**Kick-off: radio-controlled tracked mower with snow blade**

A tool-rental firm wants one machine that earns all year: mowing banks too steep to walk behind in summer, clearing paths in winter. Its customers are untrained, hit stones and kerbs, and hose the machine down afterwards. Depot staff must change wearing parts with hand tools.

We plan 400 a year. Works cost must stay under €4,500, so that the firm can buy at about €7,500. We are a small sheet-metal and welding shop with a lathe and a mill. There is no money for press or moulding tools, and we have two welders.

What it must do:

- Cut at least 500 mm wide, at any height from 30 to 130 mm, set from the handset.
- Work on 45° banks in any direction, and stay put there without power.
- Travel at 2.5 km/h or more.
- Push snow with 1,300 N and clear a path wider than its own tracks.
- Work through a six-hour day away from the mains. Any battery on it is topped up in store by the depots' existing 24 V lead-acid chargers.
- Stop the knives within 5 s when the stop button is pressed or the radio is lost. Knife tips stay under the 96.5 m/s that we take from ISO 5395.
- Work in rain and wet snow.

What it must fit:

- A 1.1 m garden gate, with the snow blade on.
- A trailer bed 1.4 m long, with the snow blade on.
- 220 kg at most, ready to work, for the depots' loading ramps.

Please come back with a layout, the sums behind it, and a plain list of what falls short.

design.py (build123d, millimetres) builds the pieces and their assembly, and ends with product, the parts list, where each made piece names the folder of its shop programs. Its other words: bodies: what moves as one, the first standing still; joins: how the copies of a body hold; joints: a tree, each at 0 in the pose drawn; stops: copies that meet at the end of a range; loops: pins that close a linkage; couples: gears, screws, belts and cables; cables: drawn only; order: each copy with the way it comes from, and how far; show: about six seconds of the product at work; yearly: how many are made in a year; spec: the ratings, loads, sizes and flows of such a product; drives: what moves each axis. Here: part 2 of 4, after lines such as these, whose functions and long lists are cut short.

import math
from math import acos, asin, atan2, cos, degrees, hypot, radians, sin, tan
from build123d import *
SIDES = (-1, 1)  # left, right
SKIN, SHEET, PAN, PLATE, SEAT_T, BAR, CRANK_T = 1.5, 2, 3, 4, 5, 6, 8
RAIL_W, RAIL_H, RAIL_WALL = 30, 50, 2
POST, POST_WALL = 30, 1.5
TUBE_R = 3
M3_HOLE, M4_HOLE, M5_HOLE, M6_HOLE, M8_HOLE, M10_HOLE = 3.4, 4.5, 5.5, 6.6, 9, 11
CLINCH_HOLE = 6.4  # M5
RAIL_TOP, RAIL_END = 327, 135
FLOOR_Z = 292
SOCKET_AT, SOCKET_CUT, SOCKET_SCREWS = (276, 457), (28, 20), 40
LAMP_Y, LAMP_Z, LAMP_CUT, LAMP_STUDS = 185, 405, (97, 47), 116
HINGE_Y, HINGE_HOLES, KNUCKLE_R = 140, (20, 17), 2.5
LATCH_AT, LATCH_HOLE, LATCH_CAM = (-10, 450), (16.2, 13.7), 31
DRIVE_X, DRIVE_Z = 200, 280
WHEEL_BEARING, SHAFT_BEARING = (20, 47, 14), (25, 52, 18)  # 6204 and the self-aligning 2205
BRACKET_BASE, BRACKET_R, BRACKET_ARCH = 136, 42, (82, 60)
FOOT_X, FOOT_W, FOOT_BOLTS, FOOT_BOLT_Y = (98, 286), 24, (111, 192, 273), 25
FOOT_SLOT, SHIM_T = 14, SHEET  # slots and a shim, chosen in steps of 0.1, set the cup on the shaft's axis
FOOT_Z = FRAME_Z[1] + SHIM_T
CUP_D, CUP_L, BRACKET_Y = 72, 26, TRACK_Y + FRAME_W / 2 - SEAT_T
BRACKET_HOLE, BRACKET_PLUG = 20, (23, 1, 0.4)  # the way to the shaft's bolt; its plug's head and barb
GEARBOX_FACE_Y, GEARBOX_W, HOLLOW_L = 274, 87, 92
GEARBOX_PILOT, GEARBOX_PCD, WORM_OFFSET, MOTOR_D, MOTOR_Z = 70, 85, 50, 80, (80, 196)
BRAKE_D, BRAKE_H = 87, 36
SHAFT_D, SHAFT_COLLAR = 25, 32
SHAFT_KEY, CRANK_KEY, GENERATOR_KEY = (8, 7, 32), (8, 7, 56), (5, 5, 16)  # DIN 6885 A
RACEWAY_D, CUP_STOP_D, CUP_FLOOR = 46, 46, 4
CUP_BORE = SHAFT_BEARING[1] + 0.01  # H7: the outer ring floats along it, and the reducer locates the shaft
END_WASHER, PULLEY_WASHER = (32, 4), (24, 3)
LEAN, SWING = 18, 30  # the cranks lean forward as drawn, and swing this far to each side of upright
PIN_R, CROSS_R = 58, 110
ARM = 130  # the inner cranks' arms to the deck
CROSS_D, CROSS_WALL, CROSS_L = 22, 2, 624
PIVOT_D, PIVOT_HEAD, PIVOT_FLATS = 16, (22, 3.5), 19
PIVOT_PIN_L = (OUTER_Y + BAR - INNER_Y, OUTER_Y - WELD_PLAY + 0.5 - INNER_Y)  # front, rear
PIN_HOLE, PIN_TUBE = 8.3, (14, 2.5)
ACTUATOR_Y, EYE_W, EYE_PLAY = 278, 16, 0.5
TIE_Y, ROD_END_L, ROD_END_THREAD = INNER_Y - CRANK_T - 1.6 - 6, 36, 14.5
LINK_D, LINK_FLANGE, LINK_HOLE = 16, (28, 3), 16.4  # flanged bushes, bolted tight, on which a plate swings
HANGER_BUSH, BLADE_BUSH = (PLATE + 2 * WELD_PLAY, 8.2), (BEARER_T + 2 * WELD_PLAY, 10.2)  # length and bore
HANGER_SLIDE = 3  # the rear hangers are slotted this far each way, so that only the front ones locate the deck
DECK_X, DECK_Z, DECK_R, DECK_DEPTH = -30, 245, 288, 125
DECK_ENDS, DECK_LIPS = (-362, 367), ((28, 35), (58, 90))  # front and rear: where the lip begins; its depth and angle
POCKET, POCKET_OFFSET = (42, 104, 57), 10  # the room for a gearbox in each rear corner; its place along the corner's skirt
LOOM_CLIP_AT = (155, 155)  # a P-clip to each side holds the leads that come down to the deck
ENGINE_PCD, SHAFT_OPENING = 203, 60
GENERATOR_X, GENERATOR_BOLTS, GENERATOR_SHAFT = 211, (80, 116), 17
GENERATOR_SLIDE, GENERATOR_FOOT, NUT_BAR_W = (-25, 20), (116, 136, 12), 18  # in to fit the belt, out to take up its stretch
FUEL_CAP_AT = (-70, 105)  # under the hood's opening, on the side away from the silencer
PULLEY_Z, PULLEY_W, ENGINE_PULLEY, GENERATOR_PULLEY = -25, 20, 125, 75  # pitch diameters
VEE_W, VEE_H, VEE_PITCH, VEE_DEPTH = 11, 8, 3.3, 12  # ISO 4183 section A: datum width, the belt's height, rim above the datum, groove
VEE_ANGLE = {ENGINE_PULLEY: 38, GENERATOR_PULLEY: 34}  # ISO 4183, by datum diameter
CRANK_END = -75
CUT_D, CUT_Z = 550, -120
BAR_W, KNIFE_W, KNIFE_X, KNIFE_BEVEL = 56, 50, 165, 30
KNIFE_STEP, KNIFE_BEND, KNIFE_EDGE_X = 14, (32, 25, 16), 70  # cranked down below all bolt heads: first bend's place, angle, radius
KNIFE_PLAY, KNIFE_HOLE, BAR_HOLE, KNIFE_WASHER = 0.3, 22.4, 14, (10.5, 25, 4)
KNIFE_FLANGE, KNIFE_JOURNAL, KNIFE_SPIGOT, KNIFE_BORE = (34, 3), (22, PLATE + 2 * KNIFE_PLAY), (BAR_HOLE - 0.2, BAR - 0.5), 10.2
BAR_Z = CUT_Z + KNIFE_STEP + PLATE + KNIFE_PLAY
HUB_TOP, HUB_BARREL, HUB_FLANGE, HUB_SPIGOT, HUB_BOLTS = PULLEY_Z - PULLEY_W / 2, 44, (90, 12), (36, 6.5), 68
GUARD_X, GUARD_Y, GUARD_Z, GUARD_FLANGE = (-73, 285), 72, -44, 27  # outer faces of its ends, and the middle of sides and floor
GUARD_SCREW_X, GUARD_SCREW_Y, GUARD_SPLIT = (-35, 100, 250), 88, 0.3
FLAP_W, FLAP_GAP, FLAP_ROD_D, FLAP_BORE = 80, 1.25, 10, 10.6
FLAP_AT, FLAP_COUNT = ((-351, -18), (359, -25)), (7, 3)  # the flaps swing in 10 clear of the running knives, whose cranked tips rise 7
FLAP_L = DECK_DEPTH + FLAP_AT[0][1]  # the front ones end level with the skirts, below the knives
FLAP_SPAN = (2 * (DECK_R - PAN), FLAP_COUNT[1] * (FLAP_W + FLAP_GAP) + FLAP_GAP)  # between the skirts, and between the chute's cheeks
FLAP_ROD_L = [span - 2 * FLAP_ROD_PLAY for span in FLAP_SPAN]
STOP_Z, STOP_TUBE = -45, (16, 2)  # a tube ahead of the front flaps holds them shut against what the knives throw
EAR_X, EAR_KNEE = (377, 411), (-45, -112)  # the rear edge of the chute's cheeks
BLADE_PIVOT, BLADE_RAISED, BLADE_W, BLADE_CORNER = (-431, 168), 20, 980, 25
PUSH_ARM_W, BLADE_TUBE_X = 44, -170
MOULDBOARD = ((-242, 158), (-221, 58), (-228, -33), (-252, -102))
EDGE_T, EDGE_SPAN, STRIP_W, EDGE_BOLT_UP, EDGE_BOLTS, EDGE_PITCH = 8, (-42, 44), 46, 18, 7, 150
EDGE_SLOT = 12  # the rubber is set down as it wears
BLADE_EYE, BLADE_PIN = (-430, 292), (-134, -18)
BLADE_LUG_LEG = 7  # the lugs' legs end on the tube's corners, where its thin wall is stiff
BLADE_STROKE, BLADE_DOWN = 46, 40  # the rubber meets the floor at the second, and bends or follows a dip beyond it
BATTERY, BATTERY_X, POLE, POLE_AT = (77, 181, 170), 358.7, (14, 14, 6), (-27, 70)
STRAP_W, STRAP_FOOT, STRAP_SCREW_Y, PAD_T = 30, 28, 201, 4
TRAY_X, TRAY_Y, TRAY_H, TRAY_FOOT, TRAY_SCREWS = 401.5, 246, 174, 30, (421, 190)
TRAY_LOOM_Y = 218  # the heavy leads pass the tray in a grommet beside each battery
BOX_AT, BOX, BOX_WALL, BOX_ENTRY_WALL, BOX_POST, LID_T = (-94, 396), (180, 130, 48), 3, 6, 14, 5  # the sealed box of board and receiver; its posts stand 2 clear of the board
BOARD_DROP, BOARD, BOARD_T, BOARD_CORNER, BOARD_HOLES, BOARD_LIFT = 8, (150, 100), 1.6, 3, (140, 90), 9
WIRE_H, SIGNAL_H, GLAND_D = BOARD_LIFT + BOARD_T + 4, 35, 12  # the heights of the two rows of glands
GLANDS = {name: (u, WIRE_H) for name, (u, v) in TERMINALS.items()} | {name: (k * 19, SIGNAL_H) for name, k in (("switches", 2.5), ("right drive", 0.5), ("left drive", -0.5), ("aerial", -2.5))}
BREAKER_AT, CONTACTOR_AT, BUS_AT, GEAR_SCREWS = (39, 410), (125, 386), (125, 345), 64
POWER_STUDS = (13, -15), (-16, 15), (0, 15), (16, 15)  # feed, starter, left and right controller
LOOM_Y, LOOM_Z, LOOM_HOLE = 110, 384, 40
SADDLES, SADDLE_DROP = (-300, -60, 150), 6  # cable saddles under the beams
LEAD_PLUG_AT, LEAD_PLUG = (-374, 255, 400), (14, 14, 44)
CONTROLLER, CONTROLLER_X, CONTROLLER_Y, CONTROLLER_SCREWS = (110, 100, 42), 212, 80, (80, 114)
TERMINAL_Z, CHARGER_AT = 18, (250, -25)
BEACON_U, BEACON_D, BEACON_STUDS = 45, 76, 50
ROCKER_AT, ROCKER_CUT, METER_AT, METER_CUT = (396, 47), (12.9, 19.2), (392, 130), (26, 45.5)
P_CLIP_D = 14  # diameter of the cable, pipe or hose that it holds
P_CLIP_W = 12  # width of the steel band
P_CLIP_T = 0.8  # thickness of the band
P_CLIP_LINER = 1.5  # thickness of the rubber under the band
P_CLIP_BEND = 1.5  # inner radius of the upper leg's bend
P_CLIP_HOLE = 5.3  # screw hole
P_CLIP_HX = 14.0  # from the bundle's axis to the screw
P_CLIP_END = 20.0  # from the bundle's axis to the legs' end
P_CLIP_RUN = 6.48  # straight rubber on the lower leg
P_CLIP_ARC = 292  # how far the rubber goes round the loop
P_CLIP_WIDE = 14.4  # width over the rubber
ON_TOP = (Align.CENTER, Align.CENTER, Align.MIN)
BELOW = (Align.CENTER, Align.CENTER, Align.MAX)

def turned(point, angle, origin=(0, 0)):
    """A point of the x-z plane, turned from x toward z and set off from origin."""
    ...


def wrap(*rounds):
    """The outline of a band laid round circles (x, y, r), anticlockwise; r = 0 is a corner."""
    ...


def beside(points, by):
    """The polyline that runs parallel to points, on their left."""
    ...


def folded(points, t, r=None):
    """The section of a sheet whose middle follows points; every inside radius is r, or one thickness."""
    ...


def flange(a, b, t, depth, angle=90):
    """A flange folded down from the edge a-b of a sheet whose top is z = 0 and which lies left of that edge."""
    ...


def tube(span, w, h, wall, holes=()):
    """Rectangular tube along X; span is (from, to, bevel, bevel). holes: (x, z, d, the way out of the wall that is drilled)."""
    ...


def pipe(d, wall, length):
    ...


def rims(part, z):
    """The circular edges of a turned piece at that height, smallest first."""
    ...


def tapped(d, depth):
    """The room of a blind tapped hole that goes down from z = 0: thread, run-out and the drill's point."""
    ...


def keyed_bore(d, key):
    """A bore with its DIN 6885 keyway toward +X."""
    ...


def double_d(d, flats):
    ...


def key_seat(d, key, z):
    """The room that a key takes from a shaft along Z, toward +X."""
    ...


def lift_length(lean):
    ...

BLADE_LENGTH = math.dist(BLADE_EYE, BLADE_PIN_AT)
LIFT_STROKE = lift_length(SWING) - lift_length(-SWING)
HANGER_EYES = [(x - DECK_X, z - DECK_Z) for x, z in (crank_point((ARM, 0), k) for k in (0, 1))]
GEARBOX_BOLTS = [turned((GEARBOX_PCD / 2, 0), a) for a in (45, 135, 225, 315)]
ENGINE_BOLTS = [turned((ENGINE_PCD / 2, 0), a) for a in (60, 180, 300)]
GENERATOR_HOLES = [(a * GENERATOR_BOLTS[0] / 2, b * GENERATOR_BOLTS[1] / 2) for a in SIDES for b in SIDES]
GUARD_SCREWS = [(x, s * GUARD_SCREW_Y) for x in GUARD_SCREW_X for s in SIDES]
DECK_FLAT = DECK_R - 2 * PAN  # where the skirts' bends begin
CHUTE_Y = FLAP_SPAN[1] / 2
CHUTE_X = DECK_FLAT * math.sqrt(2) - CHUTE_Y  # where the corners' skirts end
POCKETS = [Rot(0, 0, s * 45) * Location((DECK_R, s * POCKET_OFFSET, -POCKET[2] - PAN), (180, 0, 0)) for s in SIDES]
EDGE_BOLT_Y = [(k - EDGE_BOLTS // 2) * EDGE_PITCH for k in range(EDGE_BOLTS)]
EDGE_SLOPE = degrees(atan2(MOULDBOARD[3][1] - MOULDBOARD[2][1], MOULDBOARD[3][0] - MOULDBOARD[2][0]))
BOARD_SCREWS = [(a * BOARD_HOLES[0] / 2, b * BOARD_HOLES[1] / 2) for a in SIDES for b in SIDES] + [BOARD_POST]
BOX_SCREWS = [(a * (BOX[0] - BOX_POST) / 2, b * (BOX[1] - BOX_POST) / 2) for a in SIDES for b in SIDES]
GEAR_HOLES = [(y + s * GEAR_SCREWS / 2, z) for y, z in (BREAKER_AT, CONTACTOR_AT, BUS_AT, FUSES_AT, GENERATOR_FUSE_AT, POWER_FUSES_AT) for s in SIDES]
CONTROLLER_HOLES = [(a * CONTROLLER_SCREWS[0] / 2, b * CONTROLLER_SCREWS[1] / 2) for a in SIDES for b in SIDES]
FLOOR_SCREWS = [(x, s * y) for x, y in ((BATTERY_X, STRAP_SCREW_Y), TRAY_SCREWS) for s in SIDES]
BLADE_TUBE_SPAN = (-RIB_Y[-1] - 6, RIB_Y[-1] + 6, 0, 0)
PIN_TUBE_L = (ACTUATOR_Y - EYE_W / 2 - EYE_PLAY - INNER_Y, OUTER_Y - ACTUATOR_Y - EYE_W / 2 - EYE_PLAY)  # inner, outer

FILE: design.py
def make_sprocket_bracket():
    """Its origin is on the sprocket's axis."""
    foot, (arch_w, arch_h) = FOOT_Z - DRIVE_Z, BRACKET_ARCH
    with BuildPart() as bracket:
        with BuildSketch():
            add(wrap((-BRACKET_BASE / 2, foot, 0), (BRACKET_BASE / 2, foot, 0), (0, 0, BRACKET_R)))
            add(wrap((-arch_w / 2, foot, 0), (arch_w / 2, foot, 0), (0, foot + arch_h - 37, 37)), mode=Mode.SUBTRACT)
            Circle(BRACKET_HOLE / 2, mode=Mode.SUBTRACT)
        extrude(amount=SEAT_T / 2, both=True)
    return bracket.part


def foot_plate(t):
    with BuildPart() as plate:
        with BuildSketch():
            with Locations((sum(FOOT_X) / 2, 0)):
                RectangleRounded(FOOT_X[1] - FOOT_X[0], FOOT_W, 4)
            with Locations(*((x, 0) for x in FOOT_BOLTS)):
                SlotOverall(FOOT_SLOT, M8_HOLE, mode=Mode.SUBTRACT)
        extrude(amount=t)
    return plate.part


def make_bracket_foot():
    return foot_plate(SEAT_T)


def make_foot_shim():
    return foot_plate(SHIM_T)


def make_bearing_cup():
    with BuildPart() as cup:
        Cylinder(CUP_D / 2, CUP_L, align=ON_TOP)
        Hole(CUP_STOP_D / 2)
        with Locations((0, 0, CUP_FLOOR)):
            Cylinder(CUP_BORE / 2, CUP_L, align=ON_TOP, mode=Mode.SUBTRACT)
        chamfer(rims(cup, CUP_L), 1)
    return cup.part


def make_end_washer():
    return pipe(END_WASHER[0], (END_WASHER[0] - 10.5) / 2, END_WASHER[1])


# ---------------------------------------------------------------- deck lift


def make_outer_crank():
    with BuildPart() as crank:
        with BuildSketch():
            add(wrap((-11, -10, 8), (11, -10, 8), (0, CROSS_R, 17)))
            for d, y in ((PIVOT_D + 0.2, 0), (PIN_HOLE, PIN_R), (CROSS_D + 0.3, CROSS_R)):
                with Locations((0, y)):
                    Circle(d / 2, mode=Mode.SUBTRACT)
        extrude(amount=BAR / 2, both=True)
    return crank.part


def bell_crank(top, holes):
    with BuildPart() as crank:
        with BuildSketch() as flat:
            add(wrap((0, 0, 18), (ARM, 0, 14)))
            add(wrap((0, 0, 18), top))
            fillet(flat.vertices().sort_by_distance((18, 18, 0))[0], 15)
            for d, place in ((10.3, (0, 0)), (8, (ARM, 0)), (PIN_HOLE, (0, PIN_R)), *holes):  # the arm's end is tapped M8
                with Locations(place):
                    Circle(d / 2, mode=Mode.SUBTRACT)
        extrude(amount=CRANK_T / 2, both=True)
    return crank.part


def make_front_crank():
    return bell_crank((0, CROSS_R, 17), [(CROSS_D + 0.3, (0, CROSS_R))])


def make_rear_crank():
    return bell_crank((0, PIN_R, 13), [])


def make_cross_tube():
    return pipe(CROSS_D, CROSS_WALL, CROSS_L)


def make_inner_pin_tube():
    return pipe(*PIN_TUBE, PIN_TUBE_L[0])


def make_outer_pin_tube():
    return pipe(*PIN_TUBE, PIN_TUBE_L[1])


def pivot_pin(length):
    with BuildPart() as pin:
        Cylinder(PIVOT_HEAD[0] / 2, PIVOT_HEAD[1], align=ON_TOP)
        Cylinder(PIVOT_D / 2 - 0.025, length, align=BELOW)
        chamfer([*rims(pin, -length), *rims(pin, PIVOT_HEAD[1])], 0.5)
        with GridLocations(0, PIVOT_FLATS + 4, 1, 2):  # flats, to hold it while its bolt is turned
            Box(PIVOT_HEAD[0], 4, PIVOT_HEAD[1], align=ON_TOP, mode=Mode.SUBTRACT)
        with Locations(Location((0, 0, -length), (180, 0, 0))):
            add(tapped(10, 16), mode=Mode.SUBTRACT)
    return pin.part


def make_front_pivot_pin():
    return pivot_pin(PIVOT_PIN_L[0])


def make_rear_pivot_pin():
    return pivot_pin(PIVOT_PIN_L[1])


def link_bush(length, bore):
    with BuildPart() as bush:
        Cylinder(LINK_FLANGE[0] / 2, LINK_FLANGE[1], align=ON_TOP)
        Cylinder(LINK_D / 2, length, align=BELOW)
        Hole(bore / 2)
        chamfer([rims(bush, z)[-1] for z in (-length, LINK_FLANGE[1])], 0.3)
    return bush.part


def make_hanger_bush():
    return link_bush(*HANGER_BUSH)


def make_blade_bush():
    return link_bush(*BLADE_BUSH)


# ---------------------------------------------------------------- deck and cutter


def deck_openings():
    """The holes that the deck and the engine seat share."""
    with BuildSketch() as holes:
        Circle(SHAFT_OPENING / 2)
        with Locations(*ENGINE_BOLTS):
            Circle(M8_HOLE / 2)
        with Locations((GENERATOR_X + sum(GENERATOR_SLIDE) / 2, 0)):  # the generator slides to tension the belt
            SlotCenterToCenter(GENERATOR_SLIDE[1] - GENERATOR_SLIDE[0], 30)
            with Locations(*GENERATOR_HOLES):
                SlotCenterToCenter(GENERATOR_SLIDE[1] - GENERATOR_SLIDE[0], M8_HOLE)
    return holes.sketch


def make_deck():
    (nose, tail), knee, (reach, width, depth) = DECK_ENDS, DECK_FLAT * tan(radians(22.5)), POCKET
    half = (nose, -DECK_FLAT), (knee, -DECK_FLAT), (CHUTE_X, -CHUTE_Y), (tail, -CHUTE_Y)
    corners, skirt = [*half, *((x, -y) for x, y in half[::-1])], (DECK_DEPTH, 90)
    folds = {0: (0, 1, skirt), 1: (1, 0, skirt), 3: (0, 0, DECK_LIPS[1]), 5: (0, 1, skirt), 6: (1, 0, skirt), 7: (2, 2, DECK_LIPS[0])}  # by edge: cut back at each end; depth and angle
    with BuildPart() as deck:
        with BuildSketch():
            Polygon(*corners, align=None)
            add(deck_openings(), mode=Mode.SUBTRACT)
            with Locations(*GUARD_SCREWS, *((LOOM_CLIP_AT[0], s * (LOOM_CLIP_AT[1] - P_CLIP_HX)) for s in SIDES)):
                Circle(M5_HOLE / 2, mode=Mode.SUBTRACT)
            for s in SIDES:  # bend reliefs beside the chute
                with Locations(Location((CHUTE_X, s * CHUTE_Y), s * 45) * Pos(PAN / 2, -s * PAN / 2)):
                    SlotOverall(3 * PAN, PAN, mode=Mode.SUBTRACT)
        extrude(amount=-PAN)
        for k, (trim_a, trim_b, size) in folds.items():
            a, b = Vector(corners[k]), Vector(corners[(k + 1) % len(corners)])
            way = (b - a).normalized()
            add(flange(tuple(a + way * trim_a)[:2], tuple(b - way * trim_b)[:2], PAN, *size))
        with Locations(*POCKETS):
            Box(2 * (reach + PAN) + 0.4, width + 2 * PAN + 0.4, depth + 2 * PAN, align=BELOW, mode=Mode.SUBTRACT)
        with Locations(Plane.XZ * Pos(FLAP_AT[0])):
            Cylinder(M6_HOLE / 2, 2 * DECK_R, mode=Mode.SUBTRACT)
    return deck.part


def make_gearbox_pocket():
    """A tray, open toward +X, that is let into a rear corner of the deck; z = 0 is the underside of its floor, and its walls point to -Z."""
    reach, width, depth = POCKET
    back, side, wing = PAN - reach, width / 2 - PAN, PAN - 0.3
    corners = (0, side), (back, side), (back, -side), (0, -side)
    with BuildPart() as pocket:
        with BuildSketch():
            Polygon(*corners, align=None)
        extrude(amount=-PAN)
        for a, b in zip(corners, corners[1:]):
            add(flange(a, b, PAN, depth + PAN))
        with BuildSketch(Plane.XY.offset(-2 * PAN - 1)):  # the walls run on to meet in the corners, where they are welded
            with Locations((-reach - PAN / 2, 0)):
                Rectangle(PAN, 2 * (side + wing))
            with Locations(*((back, s * (width + PAN) / 2) for s in SIDES)):
                Rectangle(2 * wing, PAN)
        extrude(amount=PAN + 1 - depth)
    return pocket.part


def make_engine_seat():
    with BuildPart() as seat:
        with BuildSketch():
            add(wrap((0, 0, 118), (DECK_R - 24, -80, 20), (DECK_R - 24, 80, 20)))
            add(deck_openings(), mode=Mode.SUBTRACT)
            with Locations(*GUARD_SCREWS):
                Circle(5 / 2, mode=Mode.SUBTRACT)  # M5
        extrude(amount=SEAT_T)
    return seat.part


def make_nut_bar():
    with BuildPart() as bar:  # it slides under the deck with the generator, whose bolts are worked from above
        with BuildSketch():
            RectangleRounded(GENERATOR_BOLTS[0] + NUT_BAR_W, NUT_BAR_W, 3)
            with GridLocations(GENERATOR_BOLTS[0], 0, 2, 1):
                Circle(8 / 2, mode=Mode.SUBTRACT)  # M8
        extrude(amount=CRANK_T)
    return bar.part


def hanger(eye, foot, slide=0):
    x, z = eye
    with BuildPart() as part:
        with BuildSketch():
            add(wrap((foot[0], 0, 0), (foot[1], 0, 0), (x, z, 15 + slide)))
            with Locations(eye):
                if slide:
                    SlotCenterToCenter(2 * slide, LINK_HOLE, mode=Mode.SUBTRACT)
                else:
                    Circle(LINK_HOLE / 2, mode=Mode.SUBTRACT)
        extrude(amount=PLATE / 2, both=True)
    return part.part


def make_front_hanger():
    return hanger(HANGER_EYES[0], (HANGER_EYES[0][0] - 35, HANGER_EYES[0][0] + 35))


def make_rear_hanger():
    return hanger(HANGER_EYES[1], (75, 140), HANGER_SLIDE)


def make_flap_ear():
    """A cheek of the rear chute: it carries the flaps' rod, and closes the chute's side however far they swing."""
    front, (top, foot) = CHUTE_X + PAN, EAR_X
    with BuildPart() as ear:
        with BuildSketch() as flat:
            Polygon((front, 0), (front, -DECK_DEPTH), (foot, -DECK_DEPTH), (foot, EAR_KNEE[1]), (top, EAR_KNEE[0]), (top, 0), align=None)
            fillet([v for v in flat.vertices() if v.X > front + 1], 6)
            with Locations(FLAP_AT[1]):
                Circle(M6_HOLE / 2, mode=Mode.SUBTRACT)
        extrude(amount=PAN / 2, both=True)
    return ear.part


def make_stop_tube():
    return pipe(*STOP_TUBE, FLAP_SPAN[0])


def make_flap():
    """It hangs from a rod along Y, with the knives toward -X."""
    r = FLAP_BORE / 2
    with BuildPart() as flap:
        with BuildSketch(Plane.XZ):
            Circle(r + SHEET)
            Circle(r, mode=Mode.SUBTRACT)
            Rectangle(2 * r, 2 * r, align=(Align.MAX, Align.MAX), mode=Mode.SUBTRACT)  # a curl of 270 degrees
            with Locations((-r, 0)):
                Rectangle(SHEET, FLAP_L, align=(Align.MAX, Align.MAX))
        extrude(amount=FLAP_W / 2, both=True)
    return flap.part


def flap_rod(length):
    with BuildPart() as rod:
        Cylinder(FLAP_ROD_D / 2, length)
        chamfer(rod.edges().filter_by(GeomType.CIRCLE), 0.5)
        with Locations(Pos(0, 0, length / 2), Location((0, 0, -length / 2), (180, 0, 0))):
            add(tapped(6, 15), mode=Mode.SUBTRACT)
    return rod.part


def make_front_flap_rod():
    return flap_rod(FLAP_ROD_L[0])


def make_rear_flap_rod():
    return flap_rod(FLAP_ROD_L[1])


def guard_half(end):
    """One part of the box round the belt, from the cutter's axis to its end wall; each comes off with the cutter in place."""
    way, top, floor, flat = math.copysign(1, end), -PAN - SKIN / 2, GUARD_Z + SKIN / 2, GUARD_Y - 1.5 * SKIN
    half, bend = [(GUARD_Y + GUARD_FLANGE, top), (GUARD_Y, top), (GUARD_Y, GUARD_Z)], abs(end) - 2 * SKIN
    with BuildPart() as guard:
        extrude(Plane.YZ.offset(way * GUARD_SPLIT) * folded(half + [(-y, z) for y, z in half[::-1]], SKIN), amount=bend - GUARD_SPLIT, dir=(way, 0, 0))
        add(Location((0, 0, floor - SKIN), (180, 0, 90 - way * 90)) * flange((bend, 0.5 - flat), (bend, flat - 0.5), SKIN, -PAN - 0.5 - floor + SKIN))
        Hole(HUB_BARREL / 2 + 3)
        with Locations(*GUARD_SCREWS):
            Hole(M5_HOLE / 2)
        with BuildSketch(Plane.XY.offset(top)):  # round the heads of the engine's bolts
            with Locations(*((x, math.copysign(abs(y) + 10, y)) for x, y in ENGINE_BOLTS if abs(y) > GUARD_Y)):
                SlotCenterToCenter(20, 21, rotation=90)
        extrude(amount=SKIN, both=True, mode=Mode.SUBTRACT)
    return guard.part


def make_belt_guard():
    return guard_half(GUARD_X[1])


def make_guard_nose():
    return guard_half(GUARD_X[0])


def vee_width(pitch_d, depth):
    """The width of a pulley's groove at a depth below its rim."""
    return VEE_W + 2 * (VEE_PITCH - depth) * tan(radians(VEE_ANGLE[pitch_d] / 2))


def vee(pitch_d, depth):
    """The section of that groove down to a depth, with X along the radius."""
    r, top, low = pitch_d / 2 + VEE_PITCH, vee_width(pitch_d, 0) / 2, vee_width(pitch_d, depth) / 2
    with BuildSketch() as section:
        Polygon((r, -top), (r, top), (r - depth, low), (r - depth, -low), align=None)
    return section.sketch


def pulley(pitch_d, bore, key):
    with BuildPart() as part:
        Cylinder(pitch_d / 2 + VEE_PITCH, PULLEY_W)
        Hole(bore / 2)
        chamfer(part.edges().filter_by(GeomType.CIRCLE), 0.5)
        revolve(Plane.XZ * vee(pitch_d, VEE_DEPTH), Axis.Z, mode=Mode.SUBTRACT)
        extrude(keyed_bore(bore, key), amount=PULLEY_W, both=True, mode=Mode.SUBTRACT)
    return part.part


def make_engine_pulley():
    return pulley(ENGINE_PULLEY, SHAFT_D, CRANK_KEY)


def make_generator_pulley():
    return pulley(GENERATOR_PULLEY, GENERATOR_SHAFT, GENERATOR_KEY)


def make_pulley_washer():
    return pipe(PULLEY_WASHER[0], (PULLEY_WASHER[0] - M6_HOLE) / 2, PULLEY_WASHER[1])


HUB_L = HUB_TOP - BAR_Z - BAR


def make_cutter_hub():
    """z = 0 is the face for the cutter bar."""
    with BuildPart() as hub:
        Cylinder(HUB_BARREL / 2, HUB_L, align=ON_TOP)
        Cylinder(HUB_FLANGE[0] / 2, HUB_FLANGE[1], align=ON_TOP)
        Cylinder(HUB_SPIGOT[0] / 2, HUB_SPIGOT[1], align=BELOW)
        Hole(SHAFT_D / 2)
        chamfer([*rims(hub, HUB_L), rims(hub, -HUB_SPIGOT[1])[-1]], 0.5)
        extrude(keyed_bore(SHAFT_D, CRANK_KEY), amount=HUB_L, both=True, mode=Mode.SUBTRACT)
        with GridLocations(0, HUB_BOLTS, 1, 2):
            Hole(10 / 2)  # M10
    return hub.part


def make_cutter_bar():
    with BuildPart() as bar:
        with BuildSketch():
            add(wrap((0, -KNIFE_X, 20), (0, 0, BAR_W / 2 + 6), (0, KNIFE_X, 20), (0, 0, BAR_W / 2 + 6)))
            Circle(HUB_SPIGOT[0] / 2 + 0.15, mode=Mode.SUBTRACT)
            for d, pitch in ((10.3, HUB_BOLTS), (BAR_HOLE, 2 * KNIFE_X)):
                with GridLocations(0, pitch, 1, 2):
                    Circle(d / 2, mode=Mode.SUBTRACT)
        extrude(amount=BAR)
    return bar.part


KNIFE_L = math.sqrt((CUT_D / 2) ** 2 - (KNIFE_W / 2) ** 2) - KNIFE_X


def knife_blank():
    """It points along +X from its pivot, and z = 0 is the cutting plane."""
    (x, angle, r), low, high = KNIFE_BEND, PLATE / 2, KNIFE_STEP + PLATE / 2
    with BuildPart() as blank:
        extrude(Plane.XZ * folded([(0, high), (x, high), (x + KNIFE_STEP / tan(radians(angle)), low), (KNIFE_L, low)], PLATE, r), amount=KNIFE_W / 2, both=True)
        with Locations((0, 0, high)):
            Cylinder(KNIFE_W / 2, PLATE)
        Hole(KNIFE_HOLE / 2)
    return blank.part


def make_knife():
    """Both edges of its tip cut."""
    land = PLATE / tan(radians(KNIFE_BEVEL))
    with BuildPart() as knife:
        add(knife_blank())
        with BuildSketch(Plane.YZ.offset(KNIFE_EDGE_X)):
            for s in SIDES:
                with Locations((s * KNIFE_W / 2, 0)):
                    add(Face(Wire.make_polygon([(0, 0), (0, PLATE), (-s * land, PLATE)])))
        extrude(amount=KNIFE_L, dir=(1, 0, 0), mode=Mode.SUBTRACT)
    return knife.part


def make_knife_bush():
    """Hardened; its spigot stands in the cutter bar and takes the knife's pull off the bolt."""
    end = -KNIFE_JOURNAL[1] - KNIFE_SPIGOT[1]
    with BuildPart() as bush:
        Cylinder(KNIFE_FLANGE[0] / 2, KNIFE_FLANGE[1], align=ON_TOP)
        Cylinder(KNIFE_JOURNAL[0] / 2, KNIFE_JOURNAL[1], align=BELOW)
        Cylinder(KNIFE_SPIGOT[0] / 2, -end, align=BELOW)
        Hole(KNIFE_BORE / 2)
        chamfer([rims(bush, z)[-1] for z in (end, -KNIFE_JOURNAL[1], KNIFE_FLANGE[1])], 0.3)
    return bush.part


# ---------------------------------------------------------------- snow blade


def make_mouldboard():
    with BuildPart() as board:
        extrude(Plane.XZ * folded(MOULDBOARD, PAN), amount=BLADE_W / 2, both=True)
        with Locations(Location((MOULDBOARD[3][0], 0, MOULDBOARD[3][1]), (0, -EDGE_SLOPE, 0))):
            with Locations(*((-EDGE_BOLT_UP, y) for y in EDGE_BOLT_Y)):
                Cylinder(M8_HOLE / 2, 2 * PAN, mode=Mode.SUBTRACT)
        fillet([edge for edge in board.edges() if abs(edge.length - PAN) < 0.01 and edge.center().Z > MOULDBOARD[0][1] - 1], BLADE_CORNER)
    return board.part


def tube_window():
    with BuildSketch() as window:
        with Locations((BLADE_TUBE_X, 0)):
            RectangleRounded(POST + 0.4, POST + 0.4, TUBE_R)
    return window.sketch


def make_rib():
    back, rear = beside(MOULDBOARD, PAN / 2), BLADE_TUBE_X + PUSH_ARM_W / 2
    with BuildPart() as rib:
        with BuildSketch() as flat:
            Polygon(*back, turned((0, 8), EDGE_SLOPE, back[3]), (rear, -PUSH_ARM_W / 2), (rear, PUSH_ARM_W / 2), (back[0][0] + 5, back[0][1] + 1), align=None)
            fillet(flat.vertices().group_by(Axis.X)[-1], 6)
            add(tube_window(), mode=Mode.SUBTRACT)
        extrude(amount=PAN / 2, both=True)
    return rib.part


def make_push_arm():
    half, end = PUSH_ARM_W / 2, BLADE_TUBE_X - PUSH_ARM_W / 2
    with BuildPart() as arm:
        with BuildSketch():
            add(wrap((0, 0, half), (end + 4, half - 4, 4), (end + 4, 4 - half, 4)))
            Circle(10.3 / 2, mode=Mode.SUBTRACT)
            add(tube_window(), mode=Mode.SUBTRACT)
        extrude(amount=BAR / 2, both=True)
    return arm.part


def make_blade_tube():
    return tube(BLADE_TUBE_SPAN, POST, POST, RAIL_WALL)


def make_blade_lug():
    face, under = BLADE_TUBE_X + POST / 2, -POST / 2
    with BuildPart() as lug:  # hooks round the tube's lower rear corner
        with BuildSketch() as flat:
            add(wrap((*BLADE_PIN, 10), (face, 0, 0), (face - POST, under, 0), (face - POST, under - BLADE_LUG_LEG, 0)))
            with Locations((face, under)):
                Rectangle(BLADE_LUG_LEG, POST, align=(Align.MIN, Align.MIN))
                Rectangle(POST, POST, align=(Align.MAX, Align.MIN), mode=Mode.SUBTRACT)
            fillet([corner for corner in flat.vertices() if abs(corner.X - face - BLADE_LUG_LEG) < 0.01], PLATE)
            with Locations(BLADE_PIN):
                Circle(PIN_HOLE / 2, mode=Mode.SUBTRACT)
        extrude(amount=PLATE / 2, both=True)
    return lug.part


def edge_strip(start, end, t, slot=0):
    with BuildPart() as strip:
        with BuildSketch():
            with Locations((start, 0)):
                Rectangle(end - start, BLADE_W, align=(Align.MIN, Align.CENTER))
            with Locations(*((-EDGE_BOLT_UP - slot / 2, y) for y in EDGE_BOLT_Y)):
                if slot:
                    SlotCenterToCenter(slot, M8_HOLE, mode=Mode.SUBTRACT)
                else:
                    Circle(M8_HOLE / 2, mode=Mode.SUBTRACT)
        extrude(amount=t)
    return strip.part


def make_rubber_edge():
    return edge_strip(*EDGE_SPAN, EDGE_T, EDGE_SLOT)


def make_clamp_strip():
    return edge_strip(EDGE_SPAN[0] + 5, EDGE_SPAN[0] + 5 + STRIP_W, PAN)


# ---------------------------------------------------------------- battery bay


STRAP_TOP = BATTERY[2] + PAD_T


def make_battery_strap():
    y = BATTERY[1] + 0.4 + SHEET / 2
    half = [(y + STRAP_FOOT, SHEET / 2), (y, SHEET / 2), (y, STRAP_TOP + SHEET / 2)]
    with BuildPart() as strap:
        extrude(Plane.YZ * folded(half + [(-y, z) for y, z in half[::-1]], SHEET), amount=STRAP_W / 2, both=True)
        with GridLocations(0, 2 * STRAP_SCREW_Y, 1, 2):
            Hole(M6_HOLE / 2)
    return strap.part


def make_battery_pad():
    with BuildPart() as pad:  # squeezed by a third under the strap or behind the tray
        Box(STRAP_W, 2 * BATTERY[1] - 20, PAD_T + 2, align=ON_TOP)
    return pad.part


def make_gear_tray():
    x = TRAY_X + SHEET / 2
    with BuildPart() as tray:
        extrude(Plane.XZ * folded([(x, FLOOR_Z + TRAY_H), (x, FLOOR_Z + SHEET / 2), (x + TRAY_FOOT, FLOOR_Z + SHEET / 2)], SHEET), amount=TRAY_Y, both=True)
        with Locations(*FLOOR_SCREWS[2:]):
            Cylinder(M6_HOLE / 2, RAIL_TOP, align=ON_TOP, mode=Mode.SUBTRACT)
        with BuildSketch(Plane.YZ.offset(x)):
            with Locations(*GEAR_HOLES):
                Circle(CLINCH_HOLE / 2)
            with Locations(BOX_AT):
                with Locations(*BOX_SCREWS):
                    Circle(M4_HOLE / 2)
                RectangleRounded(BOX[0] - 40, BOX[1] - 30, 10)  # a window behind the box saves weight
            with Locations(*((s * TRAY_LOOM_Y, LOOM_Z) for s in SIDES)):
                Circle(LOOM_HOLE / 2)
        extrude(amount=SHEET, both=True, mode=Mode.SUBTRACT)
    return tray.part


def make_control_board():
    with BuildPart() as board:
        with BuildSketch():
            RectangleRounded(*BOARD, BOARD_CORNER)
            with Locations(*BOARD_SCREWS):
                Circle(3.2 / 2, mode=Mode.SUBTRACT)
        extrude(amount=BOARD_T)
    return board.part

# ---------------------------------------------------------------- bought units


def make_gearbox():
    """Worm reducer; the output axis is Z, outward, and the worm stands along Y."""
    with BuildPart() as box:
        with Locations((12, 0)):
            Box(144, 120, 70)
        fillet(box.edges().filter_by(Axis.Z), 10)
        with GridLocations(80, 0, 2, 1):  # cooling recesses
            with GridLocations(0, 108, 1, 2):
                Box(26, 12, 70, mode=Mode.SUBTRACT)
        Cylinder(50, GEARBOX_W)
        Cylinder(GEARBOX_PILOT / 2, GEARBOX_W + 4)
        with BuildSketch(Plane.XZ.offset(-MOTOR_Z[0])):  # the motor's flange
            with Locations((WORM_OFFSET, 0)):
                RectangleRounded(MOTOR_D, MOTOR_D, 8)
        extrude(amount=10)
        with Locations(Plane.XZ * Pos(WORM_OFFSET, 0)):
            Cylinder(30, 2 * MOTOR_Z[0] - 16)
        Hole(40.1 / 2)
        with Locations(*((x, y, s * GEARBOX_W / 2) for x, y in GEARBOX_BOLTS for s in SIDES)):
            Cylinder(8 / 2, 2 * 14, mode=Mode.SUBTRACT)
    return box.part


def make_track_motor():
    with BuildPart() as motor:
        with BuildSketch():
            RectangleRounded(MOTOR_D, MOTOR_D, 18)
        extrude(amount=MOTOR_Z[1] - MOTOR_Z[0])
        with Locations((0, 0, 45)):
            with PolarLocations(MOTOR_D / 2, 4):
                with GridLocations(0, 9, 1, 5):
                    Box(4, 4, 70, mode=Mode.SUBTRACT)  # cooling grooves
        with Locations((0, 0, MOTOR_Z[1] - MOTOR_Z[0])):
            Cylinder(BRAKE_D / 2, BRAKE_H, align=ON_TOP)  # the spring-applied brake
        fillet(motor.edges().group_by(Axis.Z)[-1], 4)
    return motor.part


def make_hollow_shaft():
    with BuildPart() as shaft:
        Cylinder(40 / 2, HOLLOW_L)
        extrude(keyed_bore(SHAFT_D, SHAFT_KEY), amount=HOLLOW_L, both=True, mode=Mode.SUBTRACT)
    return shaft.part


def actuator(stroke):
    """The rear pin lies along Y at the origin; the rod leaves along +X and the motor lies above the tube."""
    motor = 49
    gear_case = lambda over: wrap((-12, -12, 8 + over), (12, -12, 8 + over), (0, motor, 21 + over))
    with BuildPart() as case:
        with BuildSketch(Plane.XZ):
            add(wrap((0, 0, 10), (13, -10, 0), (13, 10, 0)))
            Circle(8.1 / 2, mode=Mode.SUBTRACT)
        extrude(amount=EYE_W / 2, both=True)
        extrude(Plane.YZ.offset(13) * gear_case(0), amount=25, dir=(1, 0, 0))
        fillet(case.faces().filter_by(Plane.YZ).sort_by(Axis.X)[0].outer_wire().edges(), 3)
        extrude(Plane.YZ.offset(24) * (gear_case(1) - gear_case(-0.6)), amount=1, dir=(1, 0, 0), mode=Mode.SUBTRACT)  # the joint of its cover
        for start, end, size in ((38, 58, 39), (58, 145, 35), (145, 152, 37)):  # socket, tube, end cap with the wiper
            with BuildSketch(Plane.YZ.offset(start)):
                RectangleRounded(size, size, 7)
                if size == 35:
                    with PolarLocations(size / 2, 4):
                        with GridLocations(0, 11, 1, 2):
                            Rectangle(3, 4, mode=Mode.SUBTRACT)
            extrude(amount=end - start)
        for start, end, d in ((38, 131, 40), (131, 140, 20), (5, 13, 11)):  # motor, its bearing boss, cable gland
            with BuildSketch(Plane.YZ.offset(start)):
                with Locations((0, motor)):
                    Circle(d / 2)
            extrude(amount=end - start)
        for d, length in ((26.2, stroke + 12), (20.2, 100)):
            with BuildSketch(Plane.YZ.offset(60)):
                Circle(d / 2)
            extrude(amount=length, mode=Mode.SUBTRACT)
    return case.part


def actuator_rod(closed):
    """Its pin lies along Y at the origin; closed is the distance between the pins, drawn in."""
    with BuildPart() as rod:
        for d, length in ((26, 12), (20, closed - 50)):
            with BuildSketch(Plane.YZ.offset(60 - closed)):
                Circle(d / 2)
            extrude(amount=length)
        with GridLocations(0, EYE_W + 4, 1, 2):
            Box(21, 4, 20, mode=Mode.SUBTRACT)
        with Locations(Plane.XZ):
            Cylinder(8.1 / 2, 20, mode=Mode.SUBTRACT)
    return rod.part


def make_lift_actuator():
    return actuator(LIFT_STROKE)


def make_lift_rod():
    with BuildPart() as rod:
        add(actuator_rod(lift_length(-SWING)))
        with BuildSketch(Plane.XZ):  # the cross bolt that holds the eye in the rod
            with Locations((-24, 0)):
                RegularPolygon(10 / 2, 6, major_radius=False)
        extrude(amount=14, both=True)
    return rod.part


def make_blade_actuator():
    return actuator(BLADE_STROKE)


def make_blade_rod():
    return actuator_rod(BLADE_LENGTH)


FILLER, FILLER_L = Plane((-5, 80, 30), z_dir=(26, 75, 85)).location, 108
BRAKE_COIL, KILL_CONTACT, MAGNETO = (98, -36, 117), (100, -12, 117), (88, 48, 117)
SILENCER_X, AIR_CLEANER_X = -127, -140


def make_engine_block():
    """The crankshaft is Z, the mounting face z = 0, and the cylinder points to -X."""
    with BuildPart() as block:
        Cylinder(45, 4, align=ON_TOP)  # it stands on its seal boss and three feet
        with Locations(*ENGINE_BOLTS):
            Cylinder(11, 4, align=ON_TOP)
        with Locations((0, 0, 4)):
            Cylinder(114, 14, align=ON_TOP)
            Cylinder(96, 136, align=ON_TOP)
        with Locations((-140, 0, 40)):
            Box(130, 84, 100, align=ON_TOP)
            with GridLocations(12, 0, 8, 1):  # cooling fins
                Box(4, 110, 100, align=ON_TOP)
        with BuildSketch(Plane.YZ.offset(-205)):  # rocker cover
            with Locations((0, 82)):
                RectangleRounded(90, 72, 18)
        extrude(amount=-20, taper=12)
        with Locations((75, -92, 30)):  # starter motor with its solenoid
            Cylinder(32, 110, align=ON_TOP)
            with Locations((0, -40, 30)):
                Box(30, 24, 40, align=ON_TOP)
        with Locations(BRAKE_COIL):  # the solenoid that holds the flywheel brake off
            Cylinder(14, 42)
        with Locations(KILL_CONTACT, MAGNETO):  # the contact that the brake's lever closes, and the ignition coil that it earths
            Box(20, 22, 24)
        with Locations(FILLER):  # oil filler neck
            Cylinder(11, FILLER_L, align=ON_TOP)
        add(rotor(SHAFT_COLLAR, 0.05), mode=Mode.SUBTRACT)
        with Locations(*ENGINE_BOLTS):
            Cylinder(8 / 2, 15, align=ON_TOP, mode=Mode.SUBTRACT)
    return block.part


def make_engine_cowl():
    rows = (140, -190, 148, 110), (190, -198, 152, 120), (215, -180, 152, 146), (236, -138, 148, 136), (250, -106, 130, 110)  # z, front, rear, half width
    with BuildPart() as cowl:  # fan cowl and fuel tank
        for z, front, rear, half in rows:
            with BuildSketch(Plane.XY.offset(z)):
                with Locations(((front + rear) / 2, 0)):
                    RectangleRounded(rear - front, 2 * half, 0.75 * half)
        loft(ruled=True)
        with Locations((0, 0, 250)):
            Cone(100, 82, 18, align=ON_TOP)  # recoil starter
            with Locations((0, 0, 18)):
                with PolarLocations(58, 24):
                    Box(36, 5, 10, mode=Mode.SUBTRACT)  # air slots
        with Locations((*FUEL_CAP_AT, 246)):  # filler neck and fuel cap
            Cylinder(19, 20, align=BELOW)
            Cylinder(24, 16, align=ON_TOP)
        with Locations((AIR_CLEANER_X, 148, 60)):  # air cleaner on the carburettor
            Box(115, 50, 120, align=ON_TOP)
            with Locations((15, -22, 80)):
                Box(70, 50, 40, align=ON_TOP)
    return cowl.part


def make_silencer():
    with BuildPart() as silencer:
        with Locations((SILENCER_X, -156, 125)):
            Box(150, 62, 124)
            fillet(silencer.edges(), 8)
            with Locations(*((0, -31, z) for z in (-40, -28, -16, 32, 44))):
                Box(120, 6, 5, mode=Mode.SUBTRACT)  # slots of the heat guard
        with BuildSketch(Plane.XZ.offset(187)):  # the heads of its screws
            with Locations((SILENCER_X, 125)):
                with GridLocations(128, 104, 2, 2):
                    RegularPolygon(4, 6, major_radius=False)
        extrude(amount=3)
        with BuildSketch(Plane.XZ.offset(55)):  # exhaust pipe
            with Locations((-122, 90)):
                Circle(15)
        extrude(amount=72)
    return silencer.part


def make_oil_cap():
    with BuildPart() as cap:
        Cylinder(18, 16, align=ON_TOP)
        fillet(rims(cap, 16), 5)
        Box(30, 7, 27, align=ON_TOP)
    return cap.part


def rotor(collar, play=0):
    with BuildPart() as part:
        Cylinder(collar / 2 + play, 100 + play, align=ON_TOP)
        with Locations((0, 0, 60)):
            Cylinder(30 + play, 40 + 2 * play)
    return part.part


def stub_shaft(d, collar, end, key, key_z, thread):
    """A motor's shaft below its mounting face z = 0, with a shoulder for the pulley and a tapped end."""
    shoulder = PULLEY_Z + PULLEY_W / 2 - SEAT_T
    with BuildPart() as shaft:
        with Locations((0, 0, shoulder)):
            Cylinder(collar / 2, -shoulder, align=ON_TOP)
            Cylinder(d / 2, shoulder - end, align=BELOW)
        add(rotor(collar))
        add(key_seat(d, key, key_z), mode=Mode.SUBTRACT)
        with Locations((0, 0, end)):
            Cylinder(thread / 2, 3 * thread, align=ON_TOP, mode=Mode.SUBTRACT)
    return shaft.part


CRANK_KEY_Z = (PULLEY_Z + PULLEY_W / 2 + CRANK_END) / 2 - SEAT_T
GENERATOR_END = PULLEY_Z - PULLEY_W / 2 - SEAT_T + 1


def make_crankshaft():
    return stub_shaft(SHAFT_D, SHAFT_COLLAR, CRANK_END - SEAT_T, CRANK_KEY, CRANK_KEY_Z, 10)


def make_generator_shaft():
    return stub_shaft(GENERATOR_SHAFT, 22, GENERATOR_END, GENERATOR_KEY, PULLEY_Z - SEAT_T, 6)


def make_generator():
    with BuildPart() as generator:
        with BuildSketch():
            RectangleRounded(*GENERATOR_FOOT[:2], 10)
        extrude(amount=GENERATOR_FOOT[2])
        Cylinder(58, 130, align=ON_TOP)
        fillet(rims(generator, 130), 8)
        with Locations((0, 0, 70)):
            with PolarLocations(58, 20):
                Box(8, 7, 80, mode=Mode.SUBTRACT)  # cooling ribs
        with Locations((0, 62, 90)):
            Box(50, 30, 44)  # regulator and terminals
        add(rotor(22, 0.05), mode=Mode.SUBTRACT)
        with Locations(*GENERATOR_HOLES):
            Hole(M8_HOLE / 2)
    return generator.part


def make_v_belt():
    """Its section closes to each groove's angle where it is bent."""
    leaves = degrees(acos((ENGINE_PULLEY - GENERATOR_PULLEY) / 2 / GENERATOR_X))
    section = lambda x, d, angle: Location((x, 0, 0), (0, 0, angle)) * (Plane.XZ * vee(d, VEE_H))
    with BuildPart() as belt:
        revolve(section(0, ENGINE_PULLEY, leaves), Axis.Z, 360 - 2 * leaves)
        for s in SIDES:
            loft([section(0, ENGINE_PULLEY, s * leaves), section(GENERATOR_X, GENERATOR_PULLEY, s * leaves)], ruled=True)
        revolve(section(GENERATOR_X, GENERATOR_PULLEY, -leaves), Axis((GENERATOR_X, 0, 0), (0, 0, 1)), 2 * leaves)
    return belt.part


def make_rod_end():
    """The bore lies along Y and the shank points to -Z."""
    with BuildPart() as body:
        with Locations(Plane.XZ):
            Cylinder(11, 9)
        with BuildSketch(Plane.XY.offset(-ROD_END_L)):
            RegularPolygon(7, 6, major_radius=False)
        extrude(amount=5)
        with Locations((0, 0, -ROD_END_L)):
            Cylinder(6.25, ROD_END_L - 9.5, align=ON_TOP)
            Cylinder(4, 16, align=ON_TOP, mode=Mode.SUBTRACT)
        Sphere(7.97, mode=Mode.SUBTRACT)
    return body.part


def make_rod_end_ball():
    with BuildPart() as ball:
        Sphere(7.94)
        Box(16, 12, 16, mode=Mode.INTERSECT)
        with Locations(Plane.XZ):
            Cylinder(4, 12, mode=Mode.SUBTRACT)
    return ball.part


def make_shaft_bearing_inner():
    """With its balls, as one barrel that swivels in the outer ring."""
    with BuildPart() as inner:
        add(ring(*SHAFT_BEARING))
        with Locations((0, 0, SHAFT_BEARING[2] / 2)):
            Sphere(RACEWAY_D / 2 - 0.03, mode=Mode.INTERSECT)
    return inner.part


def make_shaft_bearing_outer():
    with BuildPart() as outer:
        add(ring(*SHAFT_BEARING))
        with Locations((0, 0, SHAFT_BEARING[2] / 2)):
            Sphere(RACEWAY_D / 2, mode=Mode.SUBTRACT)
    return outer.part


def make_battery():
    with BuildPart() as battery:
        Box(*BATTERY, align=ON_TOP)
        fillet(battery.edges().filter_by(Axis.Z), 4)
        with Locations(*((POLE_AT[0], s * POLE_AT[1], BATTERY[2]) for s in SIDES)):
            Box(*POLE, align=ON_TOP)
    return battery.part


def make_pole_cap():
    with BuildPart() as cap:  # with ways out for the lead, upward and sideways
        Box(POLE[0] + 4, POLE[1] + 4, POLE[2] + 5, align=ON_TOP)
        fillet(cap.edges().group_by(Axis.Z)[-1], 2)
        Box(*POLE[:2], POLE[2] + 3, align=ON_TOP, mode=Mode.SUBTRACT)
        Box(10, POLE[1] + 4, POLE[2] + 3, align=ON_TOP, mode=Mode.SUBTRACT)
        Hole(10 / 2)
    return cap.part


def make_controller():
    length, width, height = CONTROLLER
    with BuildPart() as controller:
        Box(length, CONTROLLER_SCREWS[1] + 14, 3, align=ON_TOP)
        Box(*CONTROLLER, align=ON_TOP)
        with Locations((0, 0, height)):
            with GridLocations(0, 10, 1, 9):
                Box(length, 5, 12, mode=Mode.SUBTRACT)  # cooling fins
        with Locations(*CONTROLLER_HOLES):
            Hole(M5_HOLE / 2)
        with BuildSketch(Plane.YZ.offset(length / 2)):  # sealed plugs, mated: supply and servo pulse
            with Locations((24, TERMINAL_Z)):
                SlotCenterToCenter(16, 14)
            with Locations((-30, TERMINAL_Z)):
                Circle(11 / 2)
        extrude(amount=10)
        with BuildSketch(Plane.XZ):  # phases, and Hall sensors with brake; they are capped on the side that has no motor
            with Locations((-2, TERMINAL_Z)):
                SlotCenterToCenter(20, 12)
            with Locations((-25, TERMINAL_Z)):
                Circle(11 / 2)
        extrude(amount=width / 2 + 6, both=True)
    return controller.part


def make_charger():
    with BuildPart() as charger:
        Box(100, 200, 62, align=ON_TOP)
        fillet(charger.edges().filter_by(Axis.Y), 14)
        with Locations((0, 0, 62)):
            Box(56, 150, 1.5, mode=Mode.SUBTRACT)
    return charger.part


def switchgear(width, body, height, studs):
    """A unit of the main circuit on a foot with two screws; its studs stand on top, in rubber boots."""
    with BuildPart() as unit:
        with BuildSketch():
            RectangleRounded(GEAR_SCREWS + 14, width, 5)
        extrude(amount=4)
        with BuildSketch():
            RectangleRounded(GEAR_SCREWS - 16, width, body)
        extrude(amount=height)
        with Locations(*((x, y, height) for x, y in studs)):
            Cone(7.5, 6, 11, align=ON_TOP)
        with GridLocations(GEAR_SCREWS, 0, 2, 1):
            Hole(M5_HOLE / 2)
    return unit.part


def make_breaker():
    with BuildPart() as breaker:
        add(switchgear(60, 4, 30, [(-13, 18), (13, 18)]))
        with Locations((0, -12, 30)):
            Box(34, 12, 12, align=ON_TOP)  # the lever, which is the main switch
    return breaker.part


def make_contactor():
    return switchgear(50, 20, 42, [(-13, 8), (13, 8)])


def make_bus_bar():
    return switchgear(24, 3, 16, [(-16, 0), (0, 0), (16, 0)])


def make_fuse_box():
    return switchgear(40, 3, 18, [(x, s * 11) for x in (-16, 0, 16) for s in SIDES])


def make_generator_fuse():
    return switchgear(20, 3, 16, [(-13, 0), (13, 0)])


def make_power_fuses():
    return switchgear(46, 3, 14, POWER_STUDS)


def make_control_box():
    """It stands on z = 0, open toward +Z, with its glands in the thick wall at +Y."""
    width, height, depth = BOX
    with BuildPart() as box:
        with BuildSketch():
            RectangleRounded(width, height, 5)
        extrude(amount=depth)
        with BuildSketch(Plane.XY.offset(BOX_WALL)):
            with Locations((0, (BOX_WALL - BOX_ENTRY_WALL) / 2)):
                Rectangle(width - 2 * BOX_WALL, height - BOX_WALL - BOX_ENTRY_WALL)
            with Locations(*BOX_SCREWS):  # corner posts, outside the seal
                RectangleRounded(BOX_POST - 2, BOX_POST, 2, mode=Mode.SUBTRACT)
        extrude(amount=depth, mode=Mode.SUBTRACT)
        with Locations(*((x, y - BOARD_DROP, BOARD_LIFT) for x, y in BOARD_SCREWS)):
            Cylinder(6 / 2, BOARD_LIFT, align=BELOW)
            Cylinder(3 / 2, 6, align=BELOW, mode=Mode.SUBTRACT)
        with Locations(*((x, y, z) for x, y in BOX_SCREWS for z in (0, depth))):
            Cylinder(4 / 2, 2 * 9, mode=Mode.SUBTRACT)
        with BuildSketch(Plane.XZ.offset(-height / 2)):
            with Locations(*GLANDS.values()):
                Circle(GLAND_D / 2)
        extrude(amount=BOX_ENTRY_WALL, mode=Mode.SUBTRACT)
    return box.part


def make_box_lid():
    with BuildPart() as lid:
        with BuildSketch():
            RectangleRounded(*BOX[:2], 5)
        extrude(amount=LID_T)
        fillet(lid.edges().group_by(Axis.Z)[-1], 2)
        with Locations(*BOX_SCREWS):
            Hole(M4_HOLE / 2)
    return lid.part


def make_gland():
    with BuildPart() as gland:
        with BuildSketch():
            RegularPolygon(15 / 2, 6, major_radius=False)
        extrude(amount=14)
        Cylinder(14 / 2, 20, align=ON_TOP)
        fillet(rims(gland, 20), 3)
        Cylinder(GLAND_D / 2, 8, align=BELOW)
        Hole(6.5 / 2)
    return gland.part


def make_bracket_plug():
    (head, height, barb), r, grip = BRACKET_PLUG, BRACKET_HOLE / 2 - 0.1, SEAT_T + 0.2
    with BuildPart() as plug:
        Cylinder(head / 2, height, align=ON_TOP)
        fillet(rims(plug, height), 0.8)
        with BuildSketch(Plane.XZ):
            Polygon((r, 0), (r - 0.8, 0), (r - 0.8, -grip - 1.5), (r - 0.3, -grip - 1.5), (BRACKET_HOLE / 2 + barb, -grip), (r, -grip), align=None)
        revolve(axis=Axis.Z)
        with PolarLocations(r, 4):  # slits between its four legs
            Box(4, 2, 2 * grip, align=BELOW, mode=Mode.SUBTRACT)
    return plug.part


def make_lead_plug():
    with BuildPart() as plug:  # plug and socket, mated
        Box(*LEAD_PLUG[:2], LEAD_PLUG[2] / 2)
        fillet(plug.edges().filter_by(Axis.Z), 3)
        Cylinder(5, LEAD_PLUG[2])
        Hole(5 / 2)
    return plug.part


def make_cable_saddle():
    """It sticks on z = 0, and the lead runs along X below."""
    with BuildPart() as saddle:
        Box(19, 19, 2, align=BELOW)
        with BuildSketch(Plane.YZ):
            with Locations((0, -SADDLE_DROP)):
                RectangleRounded(9, 9, 2)
                Circle(5.4 / 2, mode=Mode.SUBTRACT)
        extrude(amount=4, both=True)
    return saddle.part


def make_receiver():
    with BuildPart() as receiver:
        Box(47, 26, 15, align=ON_TOP)
        fillet(receiver.edges().filter_by(Axis.Z), 3)
    return receiver.part


def make_beacon_base():
    with BuildPart() as base:
        Cylinder(BEACON_D / 2, 13, align=ON_TOP)
        with GridLocations(0, BEACON_STUDS, 1, 2):
            Cylinder(5 / 2, 12, align=BELOW)
    return base.part


def make_beacon_lens():
    with BuildPart() as lens:
        with Locations((0, 0, 13)):
            Cone(BEACON_D / 2 - 1, BEACON_D / 2 - 4, 32, align=ON_TOP)
        fillet(rims(lens, 45), 6)
        with Locations((0, 0, 16)):
            with PolarLocations(BEACON_D / 2 - 0.4, 30):  # flutes
                Cylinder(2, 22, rotation=(0, -degrees(atan2(3, 32)), 0), align=ON_TOP, mode=Mode.SUBTRACT)
    return lens.part


def make_lamp():
    with BuildPart() as lamp:
        with BuildSketch():
            RectangleRounded(LAMP_STUDS + 16, LAMP_CUT[1] + 14, 8)
        extrude(amount=3)
        with BuildSketch():
            RectangleRounded(LAMP_CUT[0] - 1, LAMP_CUT[1] - 1, 3)
        extrude(amount=-22)
        with GridLocations(LAMP_STUDS, 0, 2, 1):
            Cylinder(5 / 2, 12, align=BELOW)
    return lamp.part


def make_lamp_lens():
    with BuildPart() as lens:
        with BuildSketch(Plane.XY.offset(3)):
            RectangleRounded(*LAMP_CUT, 5)
        extrude(amount=2)
        with Locations((0, 0, 5)):
            with GridLocations(18, 18, 5, 2):
                Cone(7.5, 5, 1.5, align=ON_TOP)
    return lens.part


def make_charge_socket():
    with BuildPart() as socket:
        with BuildSketch():
            add(wrap((-SOCKET_SCREWS / 2, 0, 5), (0, 0, 15), (SOCKET_SCREWS / 2, 0, 5), (0, 0, 15)))
            RectangleRounded(32, 28, 4)
            with GridLocations(SOCKET_SCREWS, 0, 2, 1):
                Circle(M3_HOLE / 2, mode=Mode.SUBTRACT)
        extrude(amount=3)
        with BuildSketch():
            RectangleRounded(SOCKET_CUT[0] - 0.6, SOCKET_CUT[1] - 0.6, 3)
        extrude(amount=-20)
    return socket.part


def make_socket_cover():
    with BuildPart() as cover:
        with BuildSketch(Plane.XY.offset(3)):
            RectangleRounded(30, 27, 4)
        extrude(amount=7, taper=8)
    return cover.part


def control_body(d, height):
    """The collar of a 22 mm control device on the panel z = 0, with its threaded barrel and no operator."""
    with BuildPart() as body:
        Cylinder(d / 2, height, align=ON_TOP)
        fillet(rims(body, height), 1.2)
        Cylinder(22 / 2, 10, align=BELOW)
        extrude(double_d(22, 18), amount=-14)  # the contact block clips on here
    return body.part


def make_stop_body():
    with BuildPart() as body:
        add(control_body(30, 11))
        Cylinder(30, 1, align=ON_TOP)  # the yellow ground
        with Locations((0, 0, 11)):
            Cylinder(18.2 / 2, 10, align=BELOW, mode=Mode.SUBTRACT)
    return body.part


def make_stop_head():
    with BuildPart() as head:
        with Locations((0, 0, 17)):
            Cylinder(20, 14, align=ON_TOP)
            fillet(rims(head, 31), 5)
            Cylinder(18 / 2, 11, align=BELOW)
    return head.part


def make_key_switch():
    with BuildPart() as switch:
        add(control_body(30, 9))
        with BuildSketch(Plane.YZ):  # the key
            with Locations((0, 17)):
                RectangleRounded(22, 18, 6)
        extrude(amount=2.5, both=True)
    return switch.part


def make_selector():
    with BuildPart() as switch:
        add(control_body(36, 14))
        with Locations(Location((0, 0, 14), 30)):
            Box(12, 36, 16, align=ON_TOP)
        fillet(switch.edges().group_by(Axis.Z)[-1], 3)
    return switch.part


def make_control_nut():
    with BuildPart() as nut:
        Cylinder(29 / 2, 6, align=ON_TOP)
        with PolarLocations(29 / 2, 12):
            Cylinder(1.4, 6, align=ON_TOP, mode=Mode.SUBTRACT)
        Hole(22 / 2)
    return nut.part


def make_contact_block():
    with BuildPart() as block:
        with Locations((0, 0, -10)):
            Box(30, 34, 30, align=BELOW)
        extrude(double_d(22, 18), amount=-14, mode=Mode.SUBTRACT)
    return block.part


def make_rocker_switch():
    with BuildPart() as switch:
        Box(21, 15, 2, align=ON_TOP)
        Box(19, 12.7, 11, align=BELOW)
        with BuildSketch(Plane.XZ):
            Polygon((-8.3, 2), (8.3, 2), (8.3, 5), (-8.3, 3), align=None)
        extrude(amount=5, both=True)
        with GridLocations(7, 0, 2, 1):
            Box(0.8, 4.8, 17, align=BELOW)
        with Locations((0, 0, -SKIN)):
            Box(ROCKER_CUT[1] + 1, 6, 3, align=BELOW)  # the catches
    return switch.part


def make_voltmeter():
    with BuildPart() as meter:
        Box(METER_CUT[0] + 3, METER_CUT[1] + 3, 2.5, align=ON_TOP)
        Box(METER_CUT[0] - 0.2, METER_CUT[1] - 0.2, 18, align=BELOW)
        with Locations((0, 0, -SKIN)):
            Box(8, METER_CUT[1] + 1, 3, align=BELOW)  # the catches
    return meter.part


def hinge_leaf(side, knuckles, step):
    """A leaf of a stepped butt hinge with the pin along Y; the door's face is z = 0 and the wall lies a step lower."""
    with BuildPart() as leaf:
        with Locations((side * 15.4, 0, -step)):
            Box(25.2, 50, 1.2, align=ON_TOP)
        for y in knuckles:
            with Locations((side * 1.5, y, -step)):
                Box(3, 9.8, 1.2 + step, align=ON_TOP)
            with Locations(Plane.XZ.offset(-y) * Pos(0, KNUCKLE_R)):
                Cylinder(KNUCKLE_R, 9.8)
        with Locations(Plane.XZ * Pos(0, KNUCKLE_R)):
            Cylinder(1.3 if step else 1.35, 49.8, mode=Mode.ADD if step else Mode.SUBTRACT)
        with Locations(*((side * HINGE_HOLES[0], s * HINGE_HOLES[1]) for s in SIDES)):
            Hole(M5_HOLE / 2)
    return leaf.part


def make_hinge_fixed_leaf():
    return hinge_leaf(-1, (-20, 0, 20), SHEET)


def make_hinge_moving_leaf():
    return hinge_leaf(1, (-10, 10), 0)


def make_latch_barrel():
    """A quarter-turn latch; the door's face is z = 0 and the cam points to +X."""
    with BuildPart() as barrel:
        extrude(double_d(16, 13.5), amount=-10)
        Cylinder(20 / 2, 2, align=ON_TOP)
        Hole(11.1 / 2)
    return barrel.part


def make_latch_wing():
    with BuildPart() as wing:
        with Locations((0, 0, 2.1)):
            Cylinder(11 / 2, 12.3, align=BELOW)
            Cylinder(16 / 2, 4, align=ON_TOP)
            Box(32, 5, 14, align=ON_TOP)
        fillet(wing.edges().filter_by(Axis.Y).group_by(Axis.Z)[-1], 5)
    return wing.part


def make_latch_cam():
    root, tip = -10.2 - SHEET / 2, -2 * SHEET - 0.1 - SHEET / 2
    with BuildPart() as cam:
        extrude(Plane.XZ * folded([(-7, root), (11, root), (17, tip), (LATCH_CAM, tip)], SHEET), amount=13 / 2, both=True)
    return cam.part


def make_latch_nut():
    with BuildPart() as part:
        with BuildSketch():
            RegularPolygon(19 / 2, 6, major_radius=False)
            Circle(16 / 2, mode=Mode.SUBTRACT)
        extrude(amount=2.5)
    return part.part


def make_cable_clip():
    """A P-clip on z = 0 with its screw at the origin and its loop, along Y, toward +X."""
    with BuildPart() as clip:
        with BuildSketch(Plane.XZ):
            with Locations((10, 4.2)):
                Circle(4.2)
            with Locations((-5, 0)):
                Rectangle(15, 2.4, align=(Align.MIN, Align.MIN))
            with Locations((10, 4.2)):
                Circle(6 / 2, mode=Mode.SUBTRACT)
        extrude(amount=10 / 2, both=True)
        Hole(M4_HOLE / 2)
    return clip.part


def make_p_clip_band():
    r, b = P_CLIP_D / 2 + P_CLIP_LINER + P_CLIP_T / 2, P_CLIP_BEND + P_CLIP_T / 2  # to the middle of the band: the loop, the upper leg's bend
    zl, zu = r + P_CLIP_T / 2, 1.5 * P_CLIP_T + 0.2
    fall = math.asin((zl - zu - b) / (r + b))
    xb = (r + b) * math.cos(fall)
    deg = math.degrees(fall)
    with BuildPart() as band:
        with BuildLine(Plane.XZ) as path:
            Line((P_CLIP_END, P_CLIP_T / 2), (0, P_CLIP_T / 2))
            CenterArc((0, zl), r, -90, -270 - deg)
            CenterArc((xb, zu + b), b, 180 - deg, 90 + deg)
            Line((xb, zu), (P_CLIP_END, zu))
        with BuildSketch(Plane(origin=(P_CLIP_END, 0, P_CLIP_T / 2), x_dir=(0, 1, 0), z_dir=(-1, 0, 0))):
            Rectangle(P_CLIP_W, P_CLIP_T)
        sweep(path=path.line)
        with Locations((P_CLIP_HX, 0)):
            Cylinder(P_CLIP_HOLE / 2, 10, mode=Mode.SUBTRACT)
        fillet(band.edges().filter_by(Axis.Z).group_by(Axis.X)[-1], 0.4 * P_CLIP_W)  # the legs' rounded ends
    return band.part


def make_p_clip_liner():
    r = P_CLIP_D / 2 + P_CLIP_LINER  # the band's inside
    zl = r + P_CLIP_T
    with BuildPart() as liner:
        with BuildSketch(Plane.YZ) as channel:  # a channel that grips the band's edges
            with Locations((0, (P_CLIP_T + P_CLIP_LINER - 0.8) / 2)):
                Rectangle(P_CLIP_WIDE, P_CLIP_T + P_CLIP_LINER + 0.8)
            with Locations((0, P_CLIP_T / 2)):
                Rectangle(P_CLIP_W + 0.1, P_CLIP_T + 0.1, mode=Mode.SUBTRACT)
            with Locations((0, -0.5)):
                Rectangle(P_CLIP_W - 4, 1.2, mode=Mode.SUBTRACT)
        extrude(amount=P_CLIP_RUN)
        revolve(channel.sketch, axis=Axis((0, 0, zl), (0, 1, 0)), revolution_arc=P_CLIP_ARC)
        split(bisect_by=Plane.XY)  # the screw presses the lips flat on the face below
    return liner.part
